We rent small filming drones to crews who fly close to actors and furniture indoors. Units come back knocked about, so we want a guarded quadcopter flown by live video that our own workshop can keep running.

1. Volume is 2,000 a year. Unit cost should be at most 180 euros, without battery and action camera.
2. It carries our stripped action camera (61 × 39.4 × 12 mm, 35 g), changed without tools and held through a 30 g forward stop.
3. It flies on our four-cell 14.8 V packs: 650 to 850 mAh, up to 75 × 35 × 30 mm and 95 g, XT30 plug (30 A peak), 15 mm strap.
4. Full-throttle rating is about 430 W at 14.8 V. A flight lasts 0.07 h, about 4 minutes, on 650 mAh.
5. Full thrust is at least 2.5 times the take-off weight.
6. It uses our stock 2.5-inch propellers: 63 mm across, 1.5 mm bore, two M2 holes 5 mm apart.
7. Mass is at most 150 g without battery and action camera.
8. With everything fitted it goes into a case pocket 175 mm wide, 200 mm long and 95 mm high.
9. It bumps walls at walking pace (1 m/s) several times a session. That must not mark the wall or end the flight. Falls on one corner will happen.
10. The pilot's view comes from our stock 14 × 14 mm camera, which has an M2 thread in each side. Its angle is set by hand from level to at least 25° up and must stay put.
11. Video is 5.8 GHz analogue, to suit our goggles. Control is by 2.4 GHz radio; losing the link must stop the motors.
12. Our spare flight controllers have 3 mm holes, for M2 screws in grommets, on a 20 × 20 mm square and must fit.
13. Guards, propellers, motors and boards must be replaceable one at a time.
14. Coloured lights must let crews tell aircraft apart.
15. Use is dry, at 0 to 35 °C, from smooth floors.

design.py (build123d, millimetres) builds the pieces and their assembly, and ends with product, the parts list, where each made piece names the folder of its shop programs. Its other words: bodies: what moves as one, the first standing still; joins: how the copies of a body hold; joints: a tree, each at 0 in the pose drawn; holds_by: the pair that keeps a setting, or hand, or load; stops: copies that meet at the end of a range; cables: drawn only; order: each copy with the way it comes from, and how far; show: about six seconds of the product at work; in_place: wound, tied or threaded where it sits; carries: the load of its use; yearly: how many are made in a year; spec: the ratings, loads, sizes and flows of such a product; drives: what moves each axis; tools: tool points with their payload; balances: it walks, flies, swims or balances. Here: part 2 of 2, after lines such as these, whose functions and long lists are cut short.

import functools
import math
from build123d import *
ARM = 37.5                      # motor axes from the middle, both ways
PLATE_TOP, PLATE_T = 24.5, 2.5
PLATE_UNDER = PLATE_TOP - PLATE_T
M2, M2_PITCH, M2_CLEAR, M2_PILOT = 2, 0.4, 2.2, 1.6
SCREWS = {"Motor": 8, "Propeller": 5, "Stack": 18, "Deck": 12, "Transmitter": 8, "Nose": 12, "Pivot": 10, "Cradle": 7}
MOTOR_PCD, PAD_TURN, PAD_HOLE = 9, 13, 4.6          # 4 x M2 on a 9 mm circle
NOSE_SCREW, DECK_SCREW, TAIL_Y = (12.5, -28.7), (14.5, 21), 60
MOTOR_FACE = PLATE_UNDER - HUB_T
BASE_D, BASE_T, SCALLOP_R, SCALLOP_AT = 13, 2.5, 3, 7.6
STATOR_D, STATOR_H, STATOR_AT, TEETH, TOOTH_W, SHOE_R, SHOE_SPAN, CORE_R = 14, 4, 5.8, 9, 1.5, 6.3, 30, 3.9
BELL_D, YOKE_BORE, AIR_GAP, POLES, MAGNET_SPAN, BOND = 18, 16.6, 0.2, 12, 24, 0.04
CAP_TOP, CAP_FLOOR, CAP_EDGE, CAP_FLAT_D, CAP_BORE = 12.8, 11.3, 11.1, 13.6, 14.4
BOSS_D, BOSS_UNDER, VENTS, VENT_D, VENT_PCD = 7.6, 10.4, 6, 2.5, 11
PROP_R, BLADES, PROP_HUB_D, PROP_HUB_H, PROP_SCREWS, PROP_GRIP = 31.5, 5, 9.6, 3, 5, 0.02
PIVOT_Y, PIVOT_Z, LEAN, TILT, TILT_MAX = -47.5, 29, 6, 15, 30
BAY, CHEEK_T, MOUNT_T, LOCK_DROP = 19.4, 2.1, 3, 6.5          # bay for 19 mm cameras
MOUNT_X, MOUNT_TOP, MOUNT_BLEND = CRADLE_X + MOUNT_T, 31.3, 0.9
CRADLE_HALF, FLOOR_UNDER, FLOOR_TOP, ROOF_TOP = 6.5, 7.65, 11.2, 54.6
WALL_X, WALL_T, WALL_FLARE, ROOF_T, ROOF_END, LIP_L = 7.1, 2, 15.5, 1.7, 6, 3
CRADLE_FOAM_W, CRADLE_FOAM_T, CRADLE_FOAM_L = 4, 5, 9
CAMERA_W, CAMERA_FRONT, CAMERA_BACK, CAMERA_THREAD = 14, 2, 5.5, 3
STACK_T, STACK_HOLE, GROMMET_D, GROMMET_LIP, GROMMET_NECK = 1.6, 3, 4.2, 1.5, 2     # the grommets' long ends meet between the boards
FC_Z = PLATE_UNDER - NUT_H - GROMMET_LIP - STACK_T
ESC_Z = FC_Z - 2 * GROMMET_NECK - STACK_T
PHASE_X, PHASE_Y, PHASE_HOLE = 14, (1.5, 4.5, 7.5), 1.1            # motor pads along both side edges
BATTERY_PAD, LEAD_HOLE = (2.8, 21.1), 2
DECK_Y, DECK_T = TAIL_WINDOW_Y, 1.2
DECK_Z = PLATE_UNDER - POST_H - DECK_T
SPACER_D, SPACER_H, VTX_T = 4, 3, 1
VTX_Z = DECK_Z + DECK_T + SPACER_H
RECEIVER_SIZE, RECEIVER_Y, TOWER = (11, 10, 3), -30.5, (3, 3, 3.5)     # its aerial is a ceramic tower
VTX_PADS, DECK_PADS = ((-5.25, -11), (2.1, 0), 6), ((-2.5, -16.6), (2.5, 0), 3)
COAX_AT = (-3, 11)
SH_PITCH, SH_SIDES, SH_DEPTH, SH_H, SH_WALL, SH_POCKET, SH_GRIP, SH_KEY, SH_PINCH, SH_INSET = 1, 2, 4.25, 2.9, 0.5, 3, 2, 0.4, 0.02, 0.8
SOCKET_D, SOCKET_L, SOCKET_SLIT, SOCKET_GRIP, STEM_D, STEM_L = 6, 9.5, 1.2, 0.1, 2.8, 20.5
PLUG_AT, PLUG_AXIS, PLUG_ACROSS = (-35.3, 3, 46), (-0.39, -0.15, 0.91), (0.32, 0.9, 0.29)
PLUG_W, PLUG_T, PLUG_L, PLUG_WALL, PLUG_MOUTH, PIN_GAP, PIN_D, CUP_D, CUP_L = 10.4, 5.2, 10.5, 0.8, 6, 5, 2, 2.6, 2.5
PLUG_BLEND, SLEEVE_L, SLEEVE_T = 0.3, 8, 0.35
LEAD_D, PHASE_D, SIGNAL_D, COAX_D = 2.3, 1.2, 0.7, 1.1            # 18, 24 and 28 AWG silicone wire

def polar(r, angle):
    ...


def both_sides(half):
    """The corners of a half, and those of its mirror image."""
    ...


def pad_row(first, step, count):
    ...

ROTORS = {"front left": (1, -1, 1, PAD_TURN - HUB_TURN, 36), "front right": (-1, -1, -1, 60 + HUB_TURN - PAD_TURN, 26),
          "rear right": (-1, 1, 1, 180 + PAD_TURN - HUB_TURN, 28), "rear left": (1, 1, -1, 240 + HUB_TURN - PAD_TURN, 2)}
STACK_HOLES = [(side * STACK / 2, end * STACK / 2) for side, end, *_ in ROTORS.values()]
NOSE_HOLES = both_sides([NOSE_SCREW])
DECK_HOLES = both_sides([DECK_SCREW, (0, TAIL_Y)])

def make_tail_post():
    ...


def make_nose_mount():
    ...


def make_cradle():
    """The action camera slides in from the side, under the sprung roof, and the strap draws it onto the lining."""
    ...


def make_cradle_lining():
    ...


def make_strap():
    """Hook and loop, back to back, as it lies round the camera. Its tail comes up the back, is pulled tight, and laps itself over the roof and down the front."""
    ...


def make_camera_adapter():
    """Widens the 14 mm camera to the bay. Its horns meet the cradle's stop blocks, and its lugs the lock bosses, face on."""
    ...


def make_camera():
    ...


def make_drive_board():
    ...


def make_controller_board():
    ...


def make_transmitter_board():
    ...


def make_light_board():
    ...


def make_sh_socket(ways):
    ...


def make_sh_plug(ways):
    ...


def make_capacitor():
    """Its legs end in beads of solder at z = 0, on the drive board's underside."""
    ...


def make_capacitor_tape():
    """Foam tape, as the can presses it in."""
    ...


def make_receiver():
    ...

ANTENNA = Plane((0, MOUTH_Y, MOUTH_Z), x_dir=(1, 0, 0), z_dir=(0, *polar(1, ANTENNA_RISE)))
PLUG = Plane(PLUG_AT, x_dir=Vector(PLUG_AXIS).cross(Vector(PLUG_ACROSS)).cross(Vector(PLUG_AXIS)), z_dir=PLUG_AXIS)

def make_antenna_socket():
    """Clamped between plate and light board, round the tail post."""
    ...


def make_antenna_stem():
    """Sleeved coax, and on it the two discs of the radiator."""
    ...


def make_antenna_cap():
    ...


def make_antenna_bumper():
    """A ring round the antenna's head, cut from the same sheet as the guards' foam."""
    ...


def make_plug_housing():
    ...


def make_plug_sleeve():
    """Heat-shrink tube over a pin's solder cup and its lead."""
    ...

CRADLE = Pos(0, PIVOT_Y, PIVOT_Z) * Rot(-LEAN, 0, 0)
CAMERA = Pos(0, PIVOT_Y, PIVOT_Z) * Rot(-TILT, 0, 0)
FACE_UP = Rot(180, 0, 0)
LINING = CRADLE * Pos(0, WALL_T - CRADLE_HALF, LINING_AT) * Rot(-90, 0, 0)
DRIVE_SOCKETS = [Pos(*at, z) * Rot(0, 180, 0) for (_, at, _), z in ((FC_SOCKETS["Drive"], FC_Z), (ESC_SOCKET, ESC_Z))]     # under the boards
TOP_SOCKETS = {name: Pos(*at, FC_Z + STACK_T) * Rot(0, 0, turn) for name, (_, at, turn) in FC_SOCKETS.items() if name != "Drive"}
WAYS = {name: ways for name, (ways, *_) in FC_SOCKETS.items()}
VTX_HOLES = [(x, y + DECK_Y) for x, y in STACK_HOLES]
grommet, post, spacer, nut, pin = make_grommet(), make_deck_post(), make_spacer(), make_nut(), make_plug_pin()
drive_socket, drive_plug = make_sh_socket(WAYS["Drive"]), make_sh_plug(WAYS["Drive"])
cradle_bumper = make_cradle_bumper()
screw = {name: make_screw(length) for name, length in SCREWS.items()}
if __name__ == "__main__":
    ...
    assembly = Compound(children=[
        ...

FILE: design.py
        *[Pos(x, y) * place * grommet for place in (Pos(0, 0, FC_Z), Pos(0, 0, ESC_Z + STACK_T) * FACE_UP) for x, y in STACK_HOLES],  # Grommet
        Pos(0, 0, FC_Z) * make_controller_board(),  # Controller board-1
        Pos(0, 0, ESC_Z) * make_drive_board(),  # Drive board-1
        *[place * drive_socket for place in DRIVE_SOCKETS],  # Drive socket
        *[place * drive_plug for place in DRIVE_SOCKETS],  # Drive plug
        TOP_SOCKETS["Camera"] * make_sh_socket(WAYS["Camera"]),  # Camera socket-1
        TOP_SOCKETS["Camera"] * make_sh_plug(WAYS["Camera"]),  # Camera plug-1
        TOP_SOCKETS["Radio"] * make_sh_socket(WAYS["Radio"]),  # Radio socket-1
        TOP_SOCKETS["Radio"] * make_sh_plug(WAYS["Radio"]),  # Radio plug-1
        TOP_SOCKETS["Tail"] * make_sh_socket(WAYS["Tail"]),  # Tail socket-1
        TOP_SOCKETS["Tail"] * make_sh_plug(WAYS["Tail"]),  # Tail plug-1
        Pos(0, 0, ESC_Z) * make_capacitor(),  # Capacitor-1
        Pos(0, 0, ESC_Z) * make_capacitor_tape(),  # Capacitor tape-1
        Pos(0, RECEIVER_Y, PLATE_UNDER) * make_receiver(),  # Receiver-1
        Pos(0, DECK_Y, DECK_Z) * make_light_board(),  # Light board-1
        Pos(0, DECK_Y, VTX_Z) * make_transmitter_board(),  # Transmitter board-1
        *[Pos(x, y, DECK_Z + DECK_T) * spacer for x, y in VTX_HOLES],  # Spacer
        *[Pos(x, y, VTX_Z + VTX_T) * screw["Transmitter"] for x, y in VTX_HOLES],  # Transmitter screw
        *[Pos(x, y, DECK_Z) * FACE_UP * nut for x, y in VTX_HOLES],  # Transmitter nut
        *[Pos(x, y, DECK_Z + DECK_T) * post for x, y in both_sides([DECK_SCREW])],  # Deck post
        Pos(0, TAIL_Y, DECK_Z + DECK_T) * make_tail_post(),  # Tail post-1
        *[Pos(x, y, PLATE_TOP) * screw["Deck"] for x, y in DECK_HOLES],  # Deck screw
        *[Pos(x, y, DECK_Z) * FACE_UP * nut for x, y in DECK_HOLES],  # Deck nut
        Pos() * make_antenna_socket(),  # Antenna socket-1
        ANTENNA.location * make_antenna_stem(),  # Antenna stem-1
        ANTENNA.location * make_antenna_cap(),  # Antenna cap-1
        ANTENNA.location * make_antenna_bumper(),  # Antenna bumper-1
        Pos() * make_nose_mount(),  # Nose mount-1
        *[Pos(x, y, MOUNT_TOP) * screw["Nose"] for x, y in NOSE_HOLES],  # Nose screw
        *[Pos(x, y, PLATE_UNDER) * FACE_UP * nut for x, y in NOSE_HOLES],  # Nose nut
        CRADLE * make_cradle(),  # Cradle-1
        LINING * make_cradle_lining(),  # Cradle lining-1
        CRADLE * make_strap(),  # Cradle strap-1
        *[CRADLE * Pos(side * (WALL_X - CRADLE_FOAM_W / 2), 0, 0) * cradle_bumper for side in (1, -1)],  # Cradle bumper
        *[CRADLE * Pos(side * MOUNT_X, 0, -LOCK_DROP) * Rot(0, side * 90, 0) * screw["Cradle"] for side in (1, -1)],  # Cradle screw
        CAMERA * make_camera_adapter(),  # Camera adapter-1
        CAMERA * make_camera(),  # Camera-1
        *[CAMERA * Pos(side * MOUNT_X, 0, 0) * Rot(0, side * 90, 0) * screw["Pivot"] for side in (1, -1)],  # Pivot screw
        PLUG.location * make_plug_housing(),  # Plug housing-1
        *[PLUG.location * Pos(side * PIN_GAP / 2, 0, 0) * pin for side in (-1, 1)],  # Plug pin
        PLUG.location * Pos(-PIN_GAP / 2, 0, 0) * make_plug_sleeve(),  # Plus sleeve-1
        PLUG.location * Pos(PIN_GAP / 2, 0, 0) * make_plug_sleeve(),  # Minus sleeve-1
    ])


# ---- The product

def copies(name, first, count=1):
    return [f"{name}-{first + k}" for k in range(count)]


def made(name, material, finish, **more):
    return {name: {"folder": name.lower().replace(" ", "_"), "material": material, "finish": finish, **more}}


def bought(name, what, material, finish, grams, **more):
    return {name: {"bought": what, "material": material, "finish": finish, "grams": grams, **more}}


def thread(start, end, male=False, pitch=M2_PITCH):
    return {"male": male, "d": M2, "pitch": pitch, "from": list(start), "to": list(end)}


MOTOR = "1404 outrunner motor 3750 KV, 14.8 V 12 A, 9 mm M2 base, T-mount, balanced"
PROPELLER = "63 mm five-blade ducted propeller (Gemfan D63), T-mount, 1.5 bore, balanced"
AERIAL, XT30 = "5.8 GHz circular antenna with U.FL lead", "XT30 plug, 30 A peak"
SCREW_KINDS = {"Cradle": ", thread-forming", **dict.fromkeys(("Pivot", "Motor", "Propeller"), " with nylon locking patch")}     # DIN 267-28; an adhesive lock would crack the PC and ABS that they touch
pieces = {
    **made("Main plate", "aluminium 7075-T6", "#2b2b2d anodised aluminium"),
    **made("Guard", "PC", "#f4f4f6 plastic"),
    **made("Bumper", "foam", "#262626 plastic"),
    **made("Antenna bumper", "foam", "#262626 plastic"),
    **made("Cradle bumper", "foam", "#262626 plastic"),
    **made("Battery pad", "rubber", "black rubber"),
    **made("Cradle lining", "rubber", "black rubber"),
    **made("Deck post", "aluminium 6061-T6", "aluminium"),
    **made("Tail post", "aluminium 6061-T6", "aluminium"),
    **made("Nose mount", "PA12", "#232326 plastic"),
    **made("Cradle", "PA12", "#232326 plastic"),
    **made("Camera adapter", "PA12", "#1a1a1c plastic"),
    **made("Antenna socket", "PA12", "#232326 plastic"),
    **made("Drive board", "FR4", "#16181c plastic"),
    **made("Controller board", "FR4", "#16181c plastic"),
    **made("Transmitter board", "FR4", "#d0141a plastic"),
    **made("Light board", "FR4", "#16181c plastic"),
    **bought("Motor base", MOTOR, "aluminium 7075-T6", "#3a3836 anodised aluminium", 0.9,
             threads=[thread((*polar(MOTOR_PCD / 2, 90 * k), 0), (*polar(MOTOR_PCD / 2, 90 * k), BASE_T)) for k in range(4)]),
    **bought("Stator", MOTOR, "electrical steel M270-35A", "#3f6b3a paint", 2.1),
    **bought("Winding", MOTOR, "copper", "copper", 1.3),
    **bought("Bearing outer ring", MOTOR, "bearing steel 100Cr6", "steel", 0.14),
    **bought("Bearing inner ring", MOTOR, "bearing steel 100Cr6", "steel", 0.06),
    **bought("Motor shaft", MOTOR, "stainless steel 420", "stainless steel", 0.4),
    **bought("Shim washer", MOTOR, "brass C260", "brass", 0.014),
    **bought("E-clip", MOTOR, "spring steel", "blackened steel", 0.02),
    **bought("Bell cap", MOTOR, "aluminium 7075-T6", "#3a3836 anodised aluminium", 1, threads=[thread((x, 0, CAP_TOP), (x, 0, BOSS_UNDER)) for x in (PROP_SCREWS / 2, -PROP_SCREWS / 2)]),
    **bought("Yoke", MOTOR, "mild steel S235", "blackened steel", 1.6),
    **bought("Bell rim", MOTOR, "aluminium 6061-T6", "#c8743c anodised aluminium", 0.2),
    **bought("Magnet", MOTOR, "steel", "chrome", 0.1),
    **bought("Propeller CCW", f"{PROPELLER}, anticlockwise", "PC", "clear", 1.4),
    **bought("Propeller CW", f"{PROPELLER}, clockwise", "PC", "clear", 1.4),
    **{f"{name} screw": {"bought": f"socket button head screw M2x{length}{SCREW_KINDS.get(name, '')}", "material": "bolt steel 23MnB4", "finish": "blackened steel",
                         "threads": [thread((0, 0, 0), (0, 0, -length), True, -M2_PITCH if name == "Cradle" else M2_PITCH)]} for name, length in SCREWS.items()},
    **{f"{name} nut": {"bought": "ISO10511 M2", "finish": "blackened steel"} for name in ("Stack", "Transmitter", "Deck", "Nose")},
    **{f"{name} {half}": {"bought": f"JST SH {what}, {ways} ways, 1 A", "material": "PA6", "finish": "#ece8dc plastic", "grams": round(grams * ways, 2)}
       for name, ways in WAYS.items() for half, what, grams in (("socket", "side-entry socket", 0.02), ("plug", "crimped plug", 0.01))},
    **bought("Grommet", "silicone stack grommet M2 for a 3 mm hole, one long end", "silicone", "#2f9fe0 plastic", 0.05),
    **bought("Spacer", "nylon spacer 2.2 x 4 x 3", "PA6", "#1a1a1c plastic", 0.03),
    **bought("Capacitor", "polymer capacitor 470 uF 25 V, 6.3 x 15", "aluminium", "#25202e plastic", 0.7),
    **bought("Capacitor tape", "double-sided foam tape 9 x 3 x 1.5", "foam", "#262626 plastic", 0.01),
    **bought("Receiver", "nano radio receiver 2.4 GHz 5 V 0.3 W with ceramic tower aerial, sleeved", "FR4", "#1a1a1c plastic", 0.6),
    **bought("Camera", "Caddx Ant nano FPV camera 14 x 14, 5 V 0.6 W", "ABS", "#141416 plastic", 2,
             threads=[thread((side * CAMERA_W / 2, 0, 0), (side * (CAMERA_W / 2 - CAMERA_THREAD), 0, 0)) for side in (1, -1)]),
    **bought("Cradle strap", "hook-and-loop cinch strap 5 x 180, rubberised", "fabric", "#f0380f plastic", 0.4, flexible=True),
    **bought("Antenna stem", AERIAL, "PVC", "#141416 plastic", 1.2),
    **bought("Antenna cap", AERIAL, "PC", "#f2581c plastic", 0.9),
    **bought("Plug housing", XT30, "PA6", "#f7d800 plastic", 0.4),
    **bought("Plug pin", XT30, "brass C360", "brass", 0.25),
    **bought("Plus sleeve", "heat-shrink tube 4 x 8, red", "PVC", "#e8240f plastic", 0.03),
    **bought("Minus sleeve", "heat-shrink tube 4 x 8, black", "PVC", "#18181a plastic", 0.03),
}

WIRE_COLOURS = {"red": "#e8240f", "black": "#18181a", "yellow": "#f0d020", "white": "#e8e8e8", "blue": "#2060d0", "green": "#209040"}
UP, DOWN, FORE, AFT = [0, 0, 1], [0, 0, -1], [0, -1, 0], [0, 1, 0]


def way(place, direction):
    return list(Vector(direction).transform(Matrix(place.wrapped.Transformation()), is_direction=True))


def spot(place, *at):
    return list((place * Pos(*at)).position)


def put(names, direction, travel=20):
    return {"put": names, "from": direction, "travel": travel}


def bell_copies(k):
    return [*(f"{name}-{k}" for name in ("Motor shaft", "Shim washer", "E-clip", "Bell cap", "Yoke", "Bell rim")), *copies("Bearing inner ring", 2 * k - 1, 2), *copies("Magnet", POLES * (k - 1) + 1, POLES)]


def rotor_copies(k):
    return [f"Propeller {'CCW' if k % 2 else 'CW'}-{(k + 1) // 2}", *bell_copies(k), *copies("Propeller screw", 2 * k - 1, 2)]


def motor_copies(k):
    return [*(f"{name}-{k}" for name in ("Motor base", "Stator", "Winding")), *copies("Bearing outer ring", 2 * k - 1, 2), *bell_copies(k)]


def cable(d, colour, *points, last="frame"):
    """Through points on the frame; the last lies on the body named."""
    ways = [list((Vector(*points[min(k + 1, len(points) - 1)]) - Vector(*points[max(k - 1, 0)])).normalized()) for k in range(len(points))]
    bodies = ["frame"] * (len(points) - 1) + [last]
    return {"d": d, "finish": f"{WIRE_COLOURS[colour]} plastic", "through": [[body, list(p), w] for body, p, w in zip(bodies, points, ways)]}


def beside(run, across, up=0):
    """A wire of a flat bundle: so far to the right of the bundle's run, and above it."""
    headings = (Vector(*run[min(k + 1, len(run) - 1)][:2]) - Vector(*run[max(k - 1, 0)][:2]) for k in range(len(run)))
    return [tuple(Vector(p) + heading.normalized().cross(Vector(UP)) * across + Vector(0, 0, up)) for p, heading in zip(run, headings)]


def phase_lead(side, end, k):
    """From the winding, out between two lobes of the base, over the guard's tine and down into its hole in the drive board; it is soldered from below."""
    start = [tuple(Vector(ARM, ARM, z) + Vector(polar(r, 225 - PAD_TURN))) for r, z in ((5.3, MOTOR_FACE - STATOR_AT + 1.3), (8.5, 17.2))]
    points = [*beside([*start, *PHASE_RUN], (k - 1) * PHASE_D * 1.05), (PHASE_X + 0.9 + k / 2, PHASE_Y[2 - k] + 0.4, ESC_Z + STACK_T + 2.3), (PHASE_X, PHASE_Y[2 - k], ESC_Z + STACK_T)]
    return cable(PHASE_D, "black", *((side * x, end * y, z) for x, y, z in points))


def battery_lead(colour, side, bends):
    """From its hole in the drive board, round the rear right arm, and straight through its sleeve."""
    in_sleeve = [spot(PLUG.location, -side * PIN_GAP / 2, 0, -depth) for depth in (SLEEVE_L + 2, SLEEVE_L - 2, CUP_L)]
    return cable(LEAD_D, colour, (side * BATTERY_PAD[0], BATTERY_PAD[1], ESC_Z + STACK_T + LEAD_D / 2), *bends, *in_sleeve)


def from_plug(place, name, k):
    """Wire k leaves the back of its plug straight."""
    return [spot(place, (k - (WAYS[name] - 1) / 2) * SH_PITCH, -SH_GRIP - out, SH_H / 2) for out in (0, 1.2)]


def drive_wire(k, colour):
    upper, lower = (from_plug(place, "Drive", k) for place in DRIVE_SOCKETS)
    return cable(SIGNAL_D, colour, *upper, (upper[0][0], lower[1][1] - 2.4, (upper[0][2] + lower[0][2]) / 2), *reversed(lower))


def radio_wire(k, colour):
    """Under the receiver and up into its front end."""
    start, front, under = from_plug(TOP_SOCKETS["Radio"], "Radio", k), RECEIVER_Y - RECEIVER_SIZE[1] / 2, PLATE_UNDER - RECEIVER_SIZE[2] - SIGNAL_D
    x = start[0][0]
    return cable(SIGNAL_D, colour, *start, (x, -26, under), (x, front, under), (x, front - 1.8, under + 1.2), (x, front, under + 2.4))


def camera_wire(k, colour):
    start, x = from_plug(TOP_SOCKETS["Camera"], "Camera", k), k - 1
    under = [(start[0][0], y, PLATE_UNDER - RECEIVER_SIZE[2] - SIGNAL_D) for y in (-26, -34.5)]
    return cable(SIGNAL_D, colour, *start, *under, (x + 2, -37.2, 23), spot(CAMERA, x, CAMERA_BACK + 2.5, -0.5), spot(CAMERA, x, CAMERA_BACK, 0), last="camera")


def tail_wire(k, colour, pad):
    """Out to the right, aft in a flat bundle under the plate, and on to its pad."""
    start = from_plug(TOP_SOCKETS["Tail"], "Tail", WAYS["Tail"] - 1 - k)
    turn = (TAIL_TURN[0] + (k - 3) * 0.6, TAIL_TURN[1] + start[0][1] / 2, TAIL_TURN[2] + 0.3 * (-1) ** k)
    return cable(SIGNAL_D, colour, *start, turn, *beside(TAIL_RUN, (k - 3) * 0.4, 0.3 * (-1) ** k), (pad[0] - 0.4, pad[1] - 3, pad[2] + 0.1), pad)


def on_pads(row, z):
    return [(x, y + DECK_Y, z) for x, y in pad_row(*row)]


# The leads' runs under the plate
PHASE_RUN = [(23.2, 29, 20.6), (19, 21, 21.2), (15.2, 14, 20.2), (15.8, 7.4, 19)]
TAIL_TURN, TAIL_RUN = (-18, 2.6, 20.2), [(-15.6, 9.8, 21.2), (-11.2, 14.8, 21.2), (-7.4, 17.6, 21)]
PLUS_RUN = [(0.4, 18.4, 14.6), (-4.4, 16, 15), (-9.4, 14.6, 15.2), (-14.2, 13.2, 16), (-19.4, 11.4, 17.6), (-24, 8.2, 22.8), (-28, 5.2, 28.2)]
MINUS_RUN = [(-6.8, 19.4, 15.4), (-12.6, 16.4, 18), (-16.6, 14.8, 18.6), (-21.4, 13.4, 19.6), (-25.8, 11.6, 24), (-28.4, 9.4, 29.8)]
TAIL_PADS = [*on_pads(VTX_PADS, VTX_Z - SIGNAL_D / 2)[:4], *on_pads(DECK_PADS, DECK_Z + DECK_T + SIGNAL_D / 2)]
# The pilot's four-cell pack lies across the battery pad, under a strap through the plate's two slots; like such packs it has no fuse.
# Rails: 14.8 V, 23 A at full throttle and 29 A on a full pack, by the XT30 plug and two 18 AWG leads to the drive board and its capacitor.
#   All of it returns through the drive board's shunt; the controller reads that and takes the throttle back at the plug's 30 A.
#   14.8 V, 0.7 A, from the drive board to the controller; 5 V, 1.7 A, from the controller's converter; 3.3 V, 0.2 A, on the controller.
# Each motor (12 A peak): its own bridge on the drive board (20 A in bursts), three 24 AWG leads; it has no brake or encoder, the bridge senses back-EMF.
# Drive board: supply, two grounds, current signal and four throttle lines in one harness with a plug at each end. Inertial sensor: on the controller.
# Camera (5 V, 0.12 A, video) and receiver (5 V, 0.06 A, two serial lines): 28 AWG leads with a plug each at the controller.
# Transmitter (5 V, 0.7 A, video, control) and lights (5 V, 0.7 A, data): 28 AWG leads, soldered to the deck on the bench, with one plug at the controller.
# There is no stop button: the radio's arming switch and the failsafe stop the drives, and the plug isolates them.
cables = [
    battery_lead("red", 1, PLUS_RUN), battery_lead("black", -1, MINUS_RUN),
    *(phase_lead(side, end, k) for side, end, *_ in ROTORS.values() for k in range(3)),
    *(drive_wire(k, colour) for k, colour in enumerate(("red", "black", "black", "yellow", "white", "blue", "blue", "white"))),
    *(tail_wire(k, colour, pad) for k, (colour, pad) in enumerate(zip(("red", "black", "yellow", "green", "red", "black", "white"), TAIL_PADS))),
    *(radio_wire(k, colour) for k, colour in enumerate(("red", "black", "yellow", "white"))),
    *(camera_wire(k, colour) for k, colour in enumerate(("red", "black", "yellow"))),
    cable(COAX_D, "black", (COAX_AT[0], DECK_Y + COAX_AT[1], VTX_Z - 1.4), (COAX_AT[0], 52.2, 15.4), (-3.4, 56, 12.6), (-2.2, 61, 11.8), spot(ANTENNA.location, 0, 0, -SOCKET_L - 5), spot(ANTENNA.location, 0, 0, -SOCKET_L)),
]
SOCKETS = {"Drive socket-1": "Controller board-1", "Drive socket-2": "Drive board-1", **{f"{name} socket-1": "Controller board-1" for name in TOP_SOCKETS}}

product = {
    "name": "HOMFPV cinewhoop",
    "yearly": 2000,
    "pieces": pieces,
    "bodies": {"frame": ["Main plate-1"], **{f"{name} rotor": rotor_copies(k) for k, name in enumerate(ROTORS, 1)}, "camera": ["Camera-1", "Camera adapter-1", *copies("Pivot screw", 1, 2)]},
    "joins": [*([socket, on, "solder"] for socket, on in SOCKETS.items()), *([socket.replace("socket", "plug"), socket, "press"] for socket in SOCKETS),
              *([f"Bumper-{bumper}", f"Guard-{guard}", "glue"] for bumper, guard in ((1, 1), (1, 4), (2, 2), (2, 3))),
              ["Antenna bumper-1", "Antenna cap-1", "glue"], ["Cradle bumper-1", "Cradle-1", "glue"], ["Cradle bumper-2", "Cradle-1", "glue"],
              ["Battery pad-1", "Main plate-1", "glue"], ["Cradle lining-1", "Cradle-1", "glue"], ["Receiver-1", "Main plate-1", "glue"],     # all on adhesive tape
              ["Capacitor-1", "Drive board-1", "solder"], ["Capacitor tape-1", "Drive board-1", "glue"], ["Capacitor-1", "Capacitor tape-1", "glue"],
              ["Plus sleeve-1", "Plug pin-1", "crimp"], ["Minus sleeve-1", "Plug pin-2", "crimp"],     # shrunk on by heat
              ["Antenna stem-1", "Antenna socket-1", "press"],
              ["Cradle strap-1", "Cradle-1", "tie"]],
    "joints": [*({"name": name, "type": "hinge", "on": "frame", "moves": f"{name} rotor", "at": [side * ARM, end * ARM, MOTOR_FACE], "axis": [0, 0, hand]} for name, (side, end, hand, *_) in ROTORS.items()),
               {"name": "camera tilt", "type": "hinge", "on": "frame", "moves": "camera", "at": [0, PIVOT_Y, PIVOT_Z], "axis": [-1, 0, 0], "range": [-TILT, TILT_MAX - TILT],
                "holds_by": ["Camera adapter-1", "Cradle-1"]}],
    "stops": [{"joint": "camera tilt", "at": at, "between": ["Camera adapter-1", "Cradle-1"]} for at in (-TILT, TILT_MAX - TILT)],
    # 3750 rpm/V gives 2.5 mN m/A: 8 A rated, 12 A peak. On a 14.8 V pack a propeller takes 5.6 A at 41,000 rpm and lifts 1.8 N,
    # so the four lift 2.8 times the 258 g of aircraft, pack and action camera; it hovers at 24,000 rpm
    "drives": [{"joint": name, "by": [f"Stator-{k}", f"Yoke-{k}"], "rated": 0.02, "peak": 0.03, "speed": 246000} for k, name in enumerate(ROTORS, 1)],
    "tools": [{"on": "Cradle-1", "at": spot(CRADLE, 0, 0, (FLOOR_TOP + ROOF_TOP) / 2), "payload_kg": 0.035}],
    "carries": [{"on": ["Cradle-1"], "newtons": 1.5}, {"on": ["Battery pad-1"], "newtons": 3}],
    "balances": True,
    "cables": cables,
    "order": [
        *({"group": f"motor {k}", "steps": [{"put": motor_copies(k)}]} for k in range(1, 5)),
        {"group": "controller", "steps": [{"put": ["Controller board-1"]}, put([f"{name} socket-1" for name in TOP_SOCKETS], UP), put(["Drive socket-1"], DOWN), put(copies("Grommet", 1, 4), UP)]},
        {"group": "drives", "steps": [{"put": ["Drive board-1"]}, put(["Drive socket-2"], DOWN), put(copies("Grommet", 5, 4), UP)]},
        {"group": "deck", "steps": [{"put": ["Light board-1"]}, put(copies("Spacer", 1, 4), UP), put(["Transmitter board-1"], UP), put(copies("Transmitter screw", 1, 4), UP),
                                    put(copies("Transmitter nut", 1, 4), DOWN)]},
        {"group": "eye", "steps": [{"put": ["Camera adapter-1"]}, put(["Camera-1"], way(CAMERA, AFT))]},
        {"group": "holder", "steps": [{"put": ["Cradle-1"]}, put(["Cradle lining-1"], [1, 0, 0]), {"put": ["Cradle strap-1"], "in_place": "threaded"}, put(["@eye"], way(CRADLE, FORE))]},
        {"group": "nose", "steps": [{"put": ["Nose mount-1"]}, put(["@holder"], way(CRADLE, UP), 30),
                                    *(put([f"{name} screw-{k}"], [side, 0, 0]) for name in ("Cradle", "Pivot") for k, side in ((1, 1), (2, -1)))]},
        {"group": "antenna", "steps": [{"put": ["Antenna stem-1", "Antenna cap-1"]}]},
        {"group": "plug", "steps": [{"put": ["Plug housing-1", *copies("Plug pin", 1, 2)]}, put(["Plus sleeve-1", "Minus sleeve-1"], list(-PLUG.z_dir))]},
        {"put": ["Main plate-1"]},
        put(copies("Stack screw", 1, 4), UP), put(copies("Stack nut", 1, 4), DOWN), put(["@controller"], DOWN),
        put(copies("Deck screw", 1, 3), UP), put([*copies("Deck post", 1, 2), "Tail post-1"], DOWN), put(["Antenna socket-1"], DOWN), put(["@deck"], DOWN), put(copies("Deck nut", 1, 3), DOWN),
        put(["@antenna"], list(ANTENNA.z_dir)),
        put(["@nose"], UP, 30), put(copies("Nose screw", 1, 2), UP), put(copies("Nose nut", 1, 2), DOWN),
        *(put([f"{name} plug-1"], way(place, FORE), SH_POCKET + 1) for name, place in TOP_SOCKETS.items()), put(["Receiver-1"], DOWN),
        put(["@drives"], DOWN), put(copies("Stack nut", 5, 4), DOWN), put(copies("Drive plug", 1, 2), FORE, SH_POCKET + 1), put(["@plug"], list(PLUG_AXIS)),
        put(copies("Guard", 1, 4), DOWN, 30), put([f"@motor {k}" for k in range(1, 5)], DOWN, 30), put(copies("Motor screw", 1, 16), UP),
        put(["Capacitor tape-1"], DOWN), put(["Capacitor-1"], DOWN),     # once the motors' leads are soldered, as it covers two of their pads
        put([*copies("Propeller CCW", 1, 2), *copies("Propeller CW", 1, 2)], DOWN), put(copies("Propeller screw", 1, 8), DOWN),
        put(copies("Bumper", 1, 2), DOWN), put(["Antenna bumper-1"], list(ANTENNA.z_dir)), put(copies("Cradle bumper", 1, 2), way(CRADLE, UP)),
        put(["Battery pad-1"], UP),
    ],
    "show": [{"move": {"camera tilt": -TILT}, "seconds": 0.6}, {"move": {"camera tilt": TILT_MAX - TILT}, "seconds": 0.9}, {"light": True, "seconds": 0.5},
             {"move": {name: 360 for name in ROTORS}, "seconds": 1.5}, {"move": {**{name: 2520 for name in ROTORS}, "camera tilt": 0}, "seconds": 3, "steady": True}],
    "spec": {"grams": 128, "volts": 14.8, "watts": 430, "run_hours": 0.07, "size": [159, None, None], "mates": [["Main plate-1", "holes 20"]],
             "loads": [*({"on": f"Motor base-{k}", "newtons": 2.5, "way": UP} for k in range(1, 5)),     # thrust on a full pack
                       {"on": "Cradle-1", "newtons": 10, "way": FORE, "at": spot(CRADLE, 0, WALL_T - CRADLE_HALF, (FLOOR_TOP + ROOF_TOP) / 2)}]},     # the action camera at 30 g
}
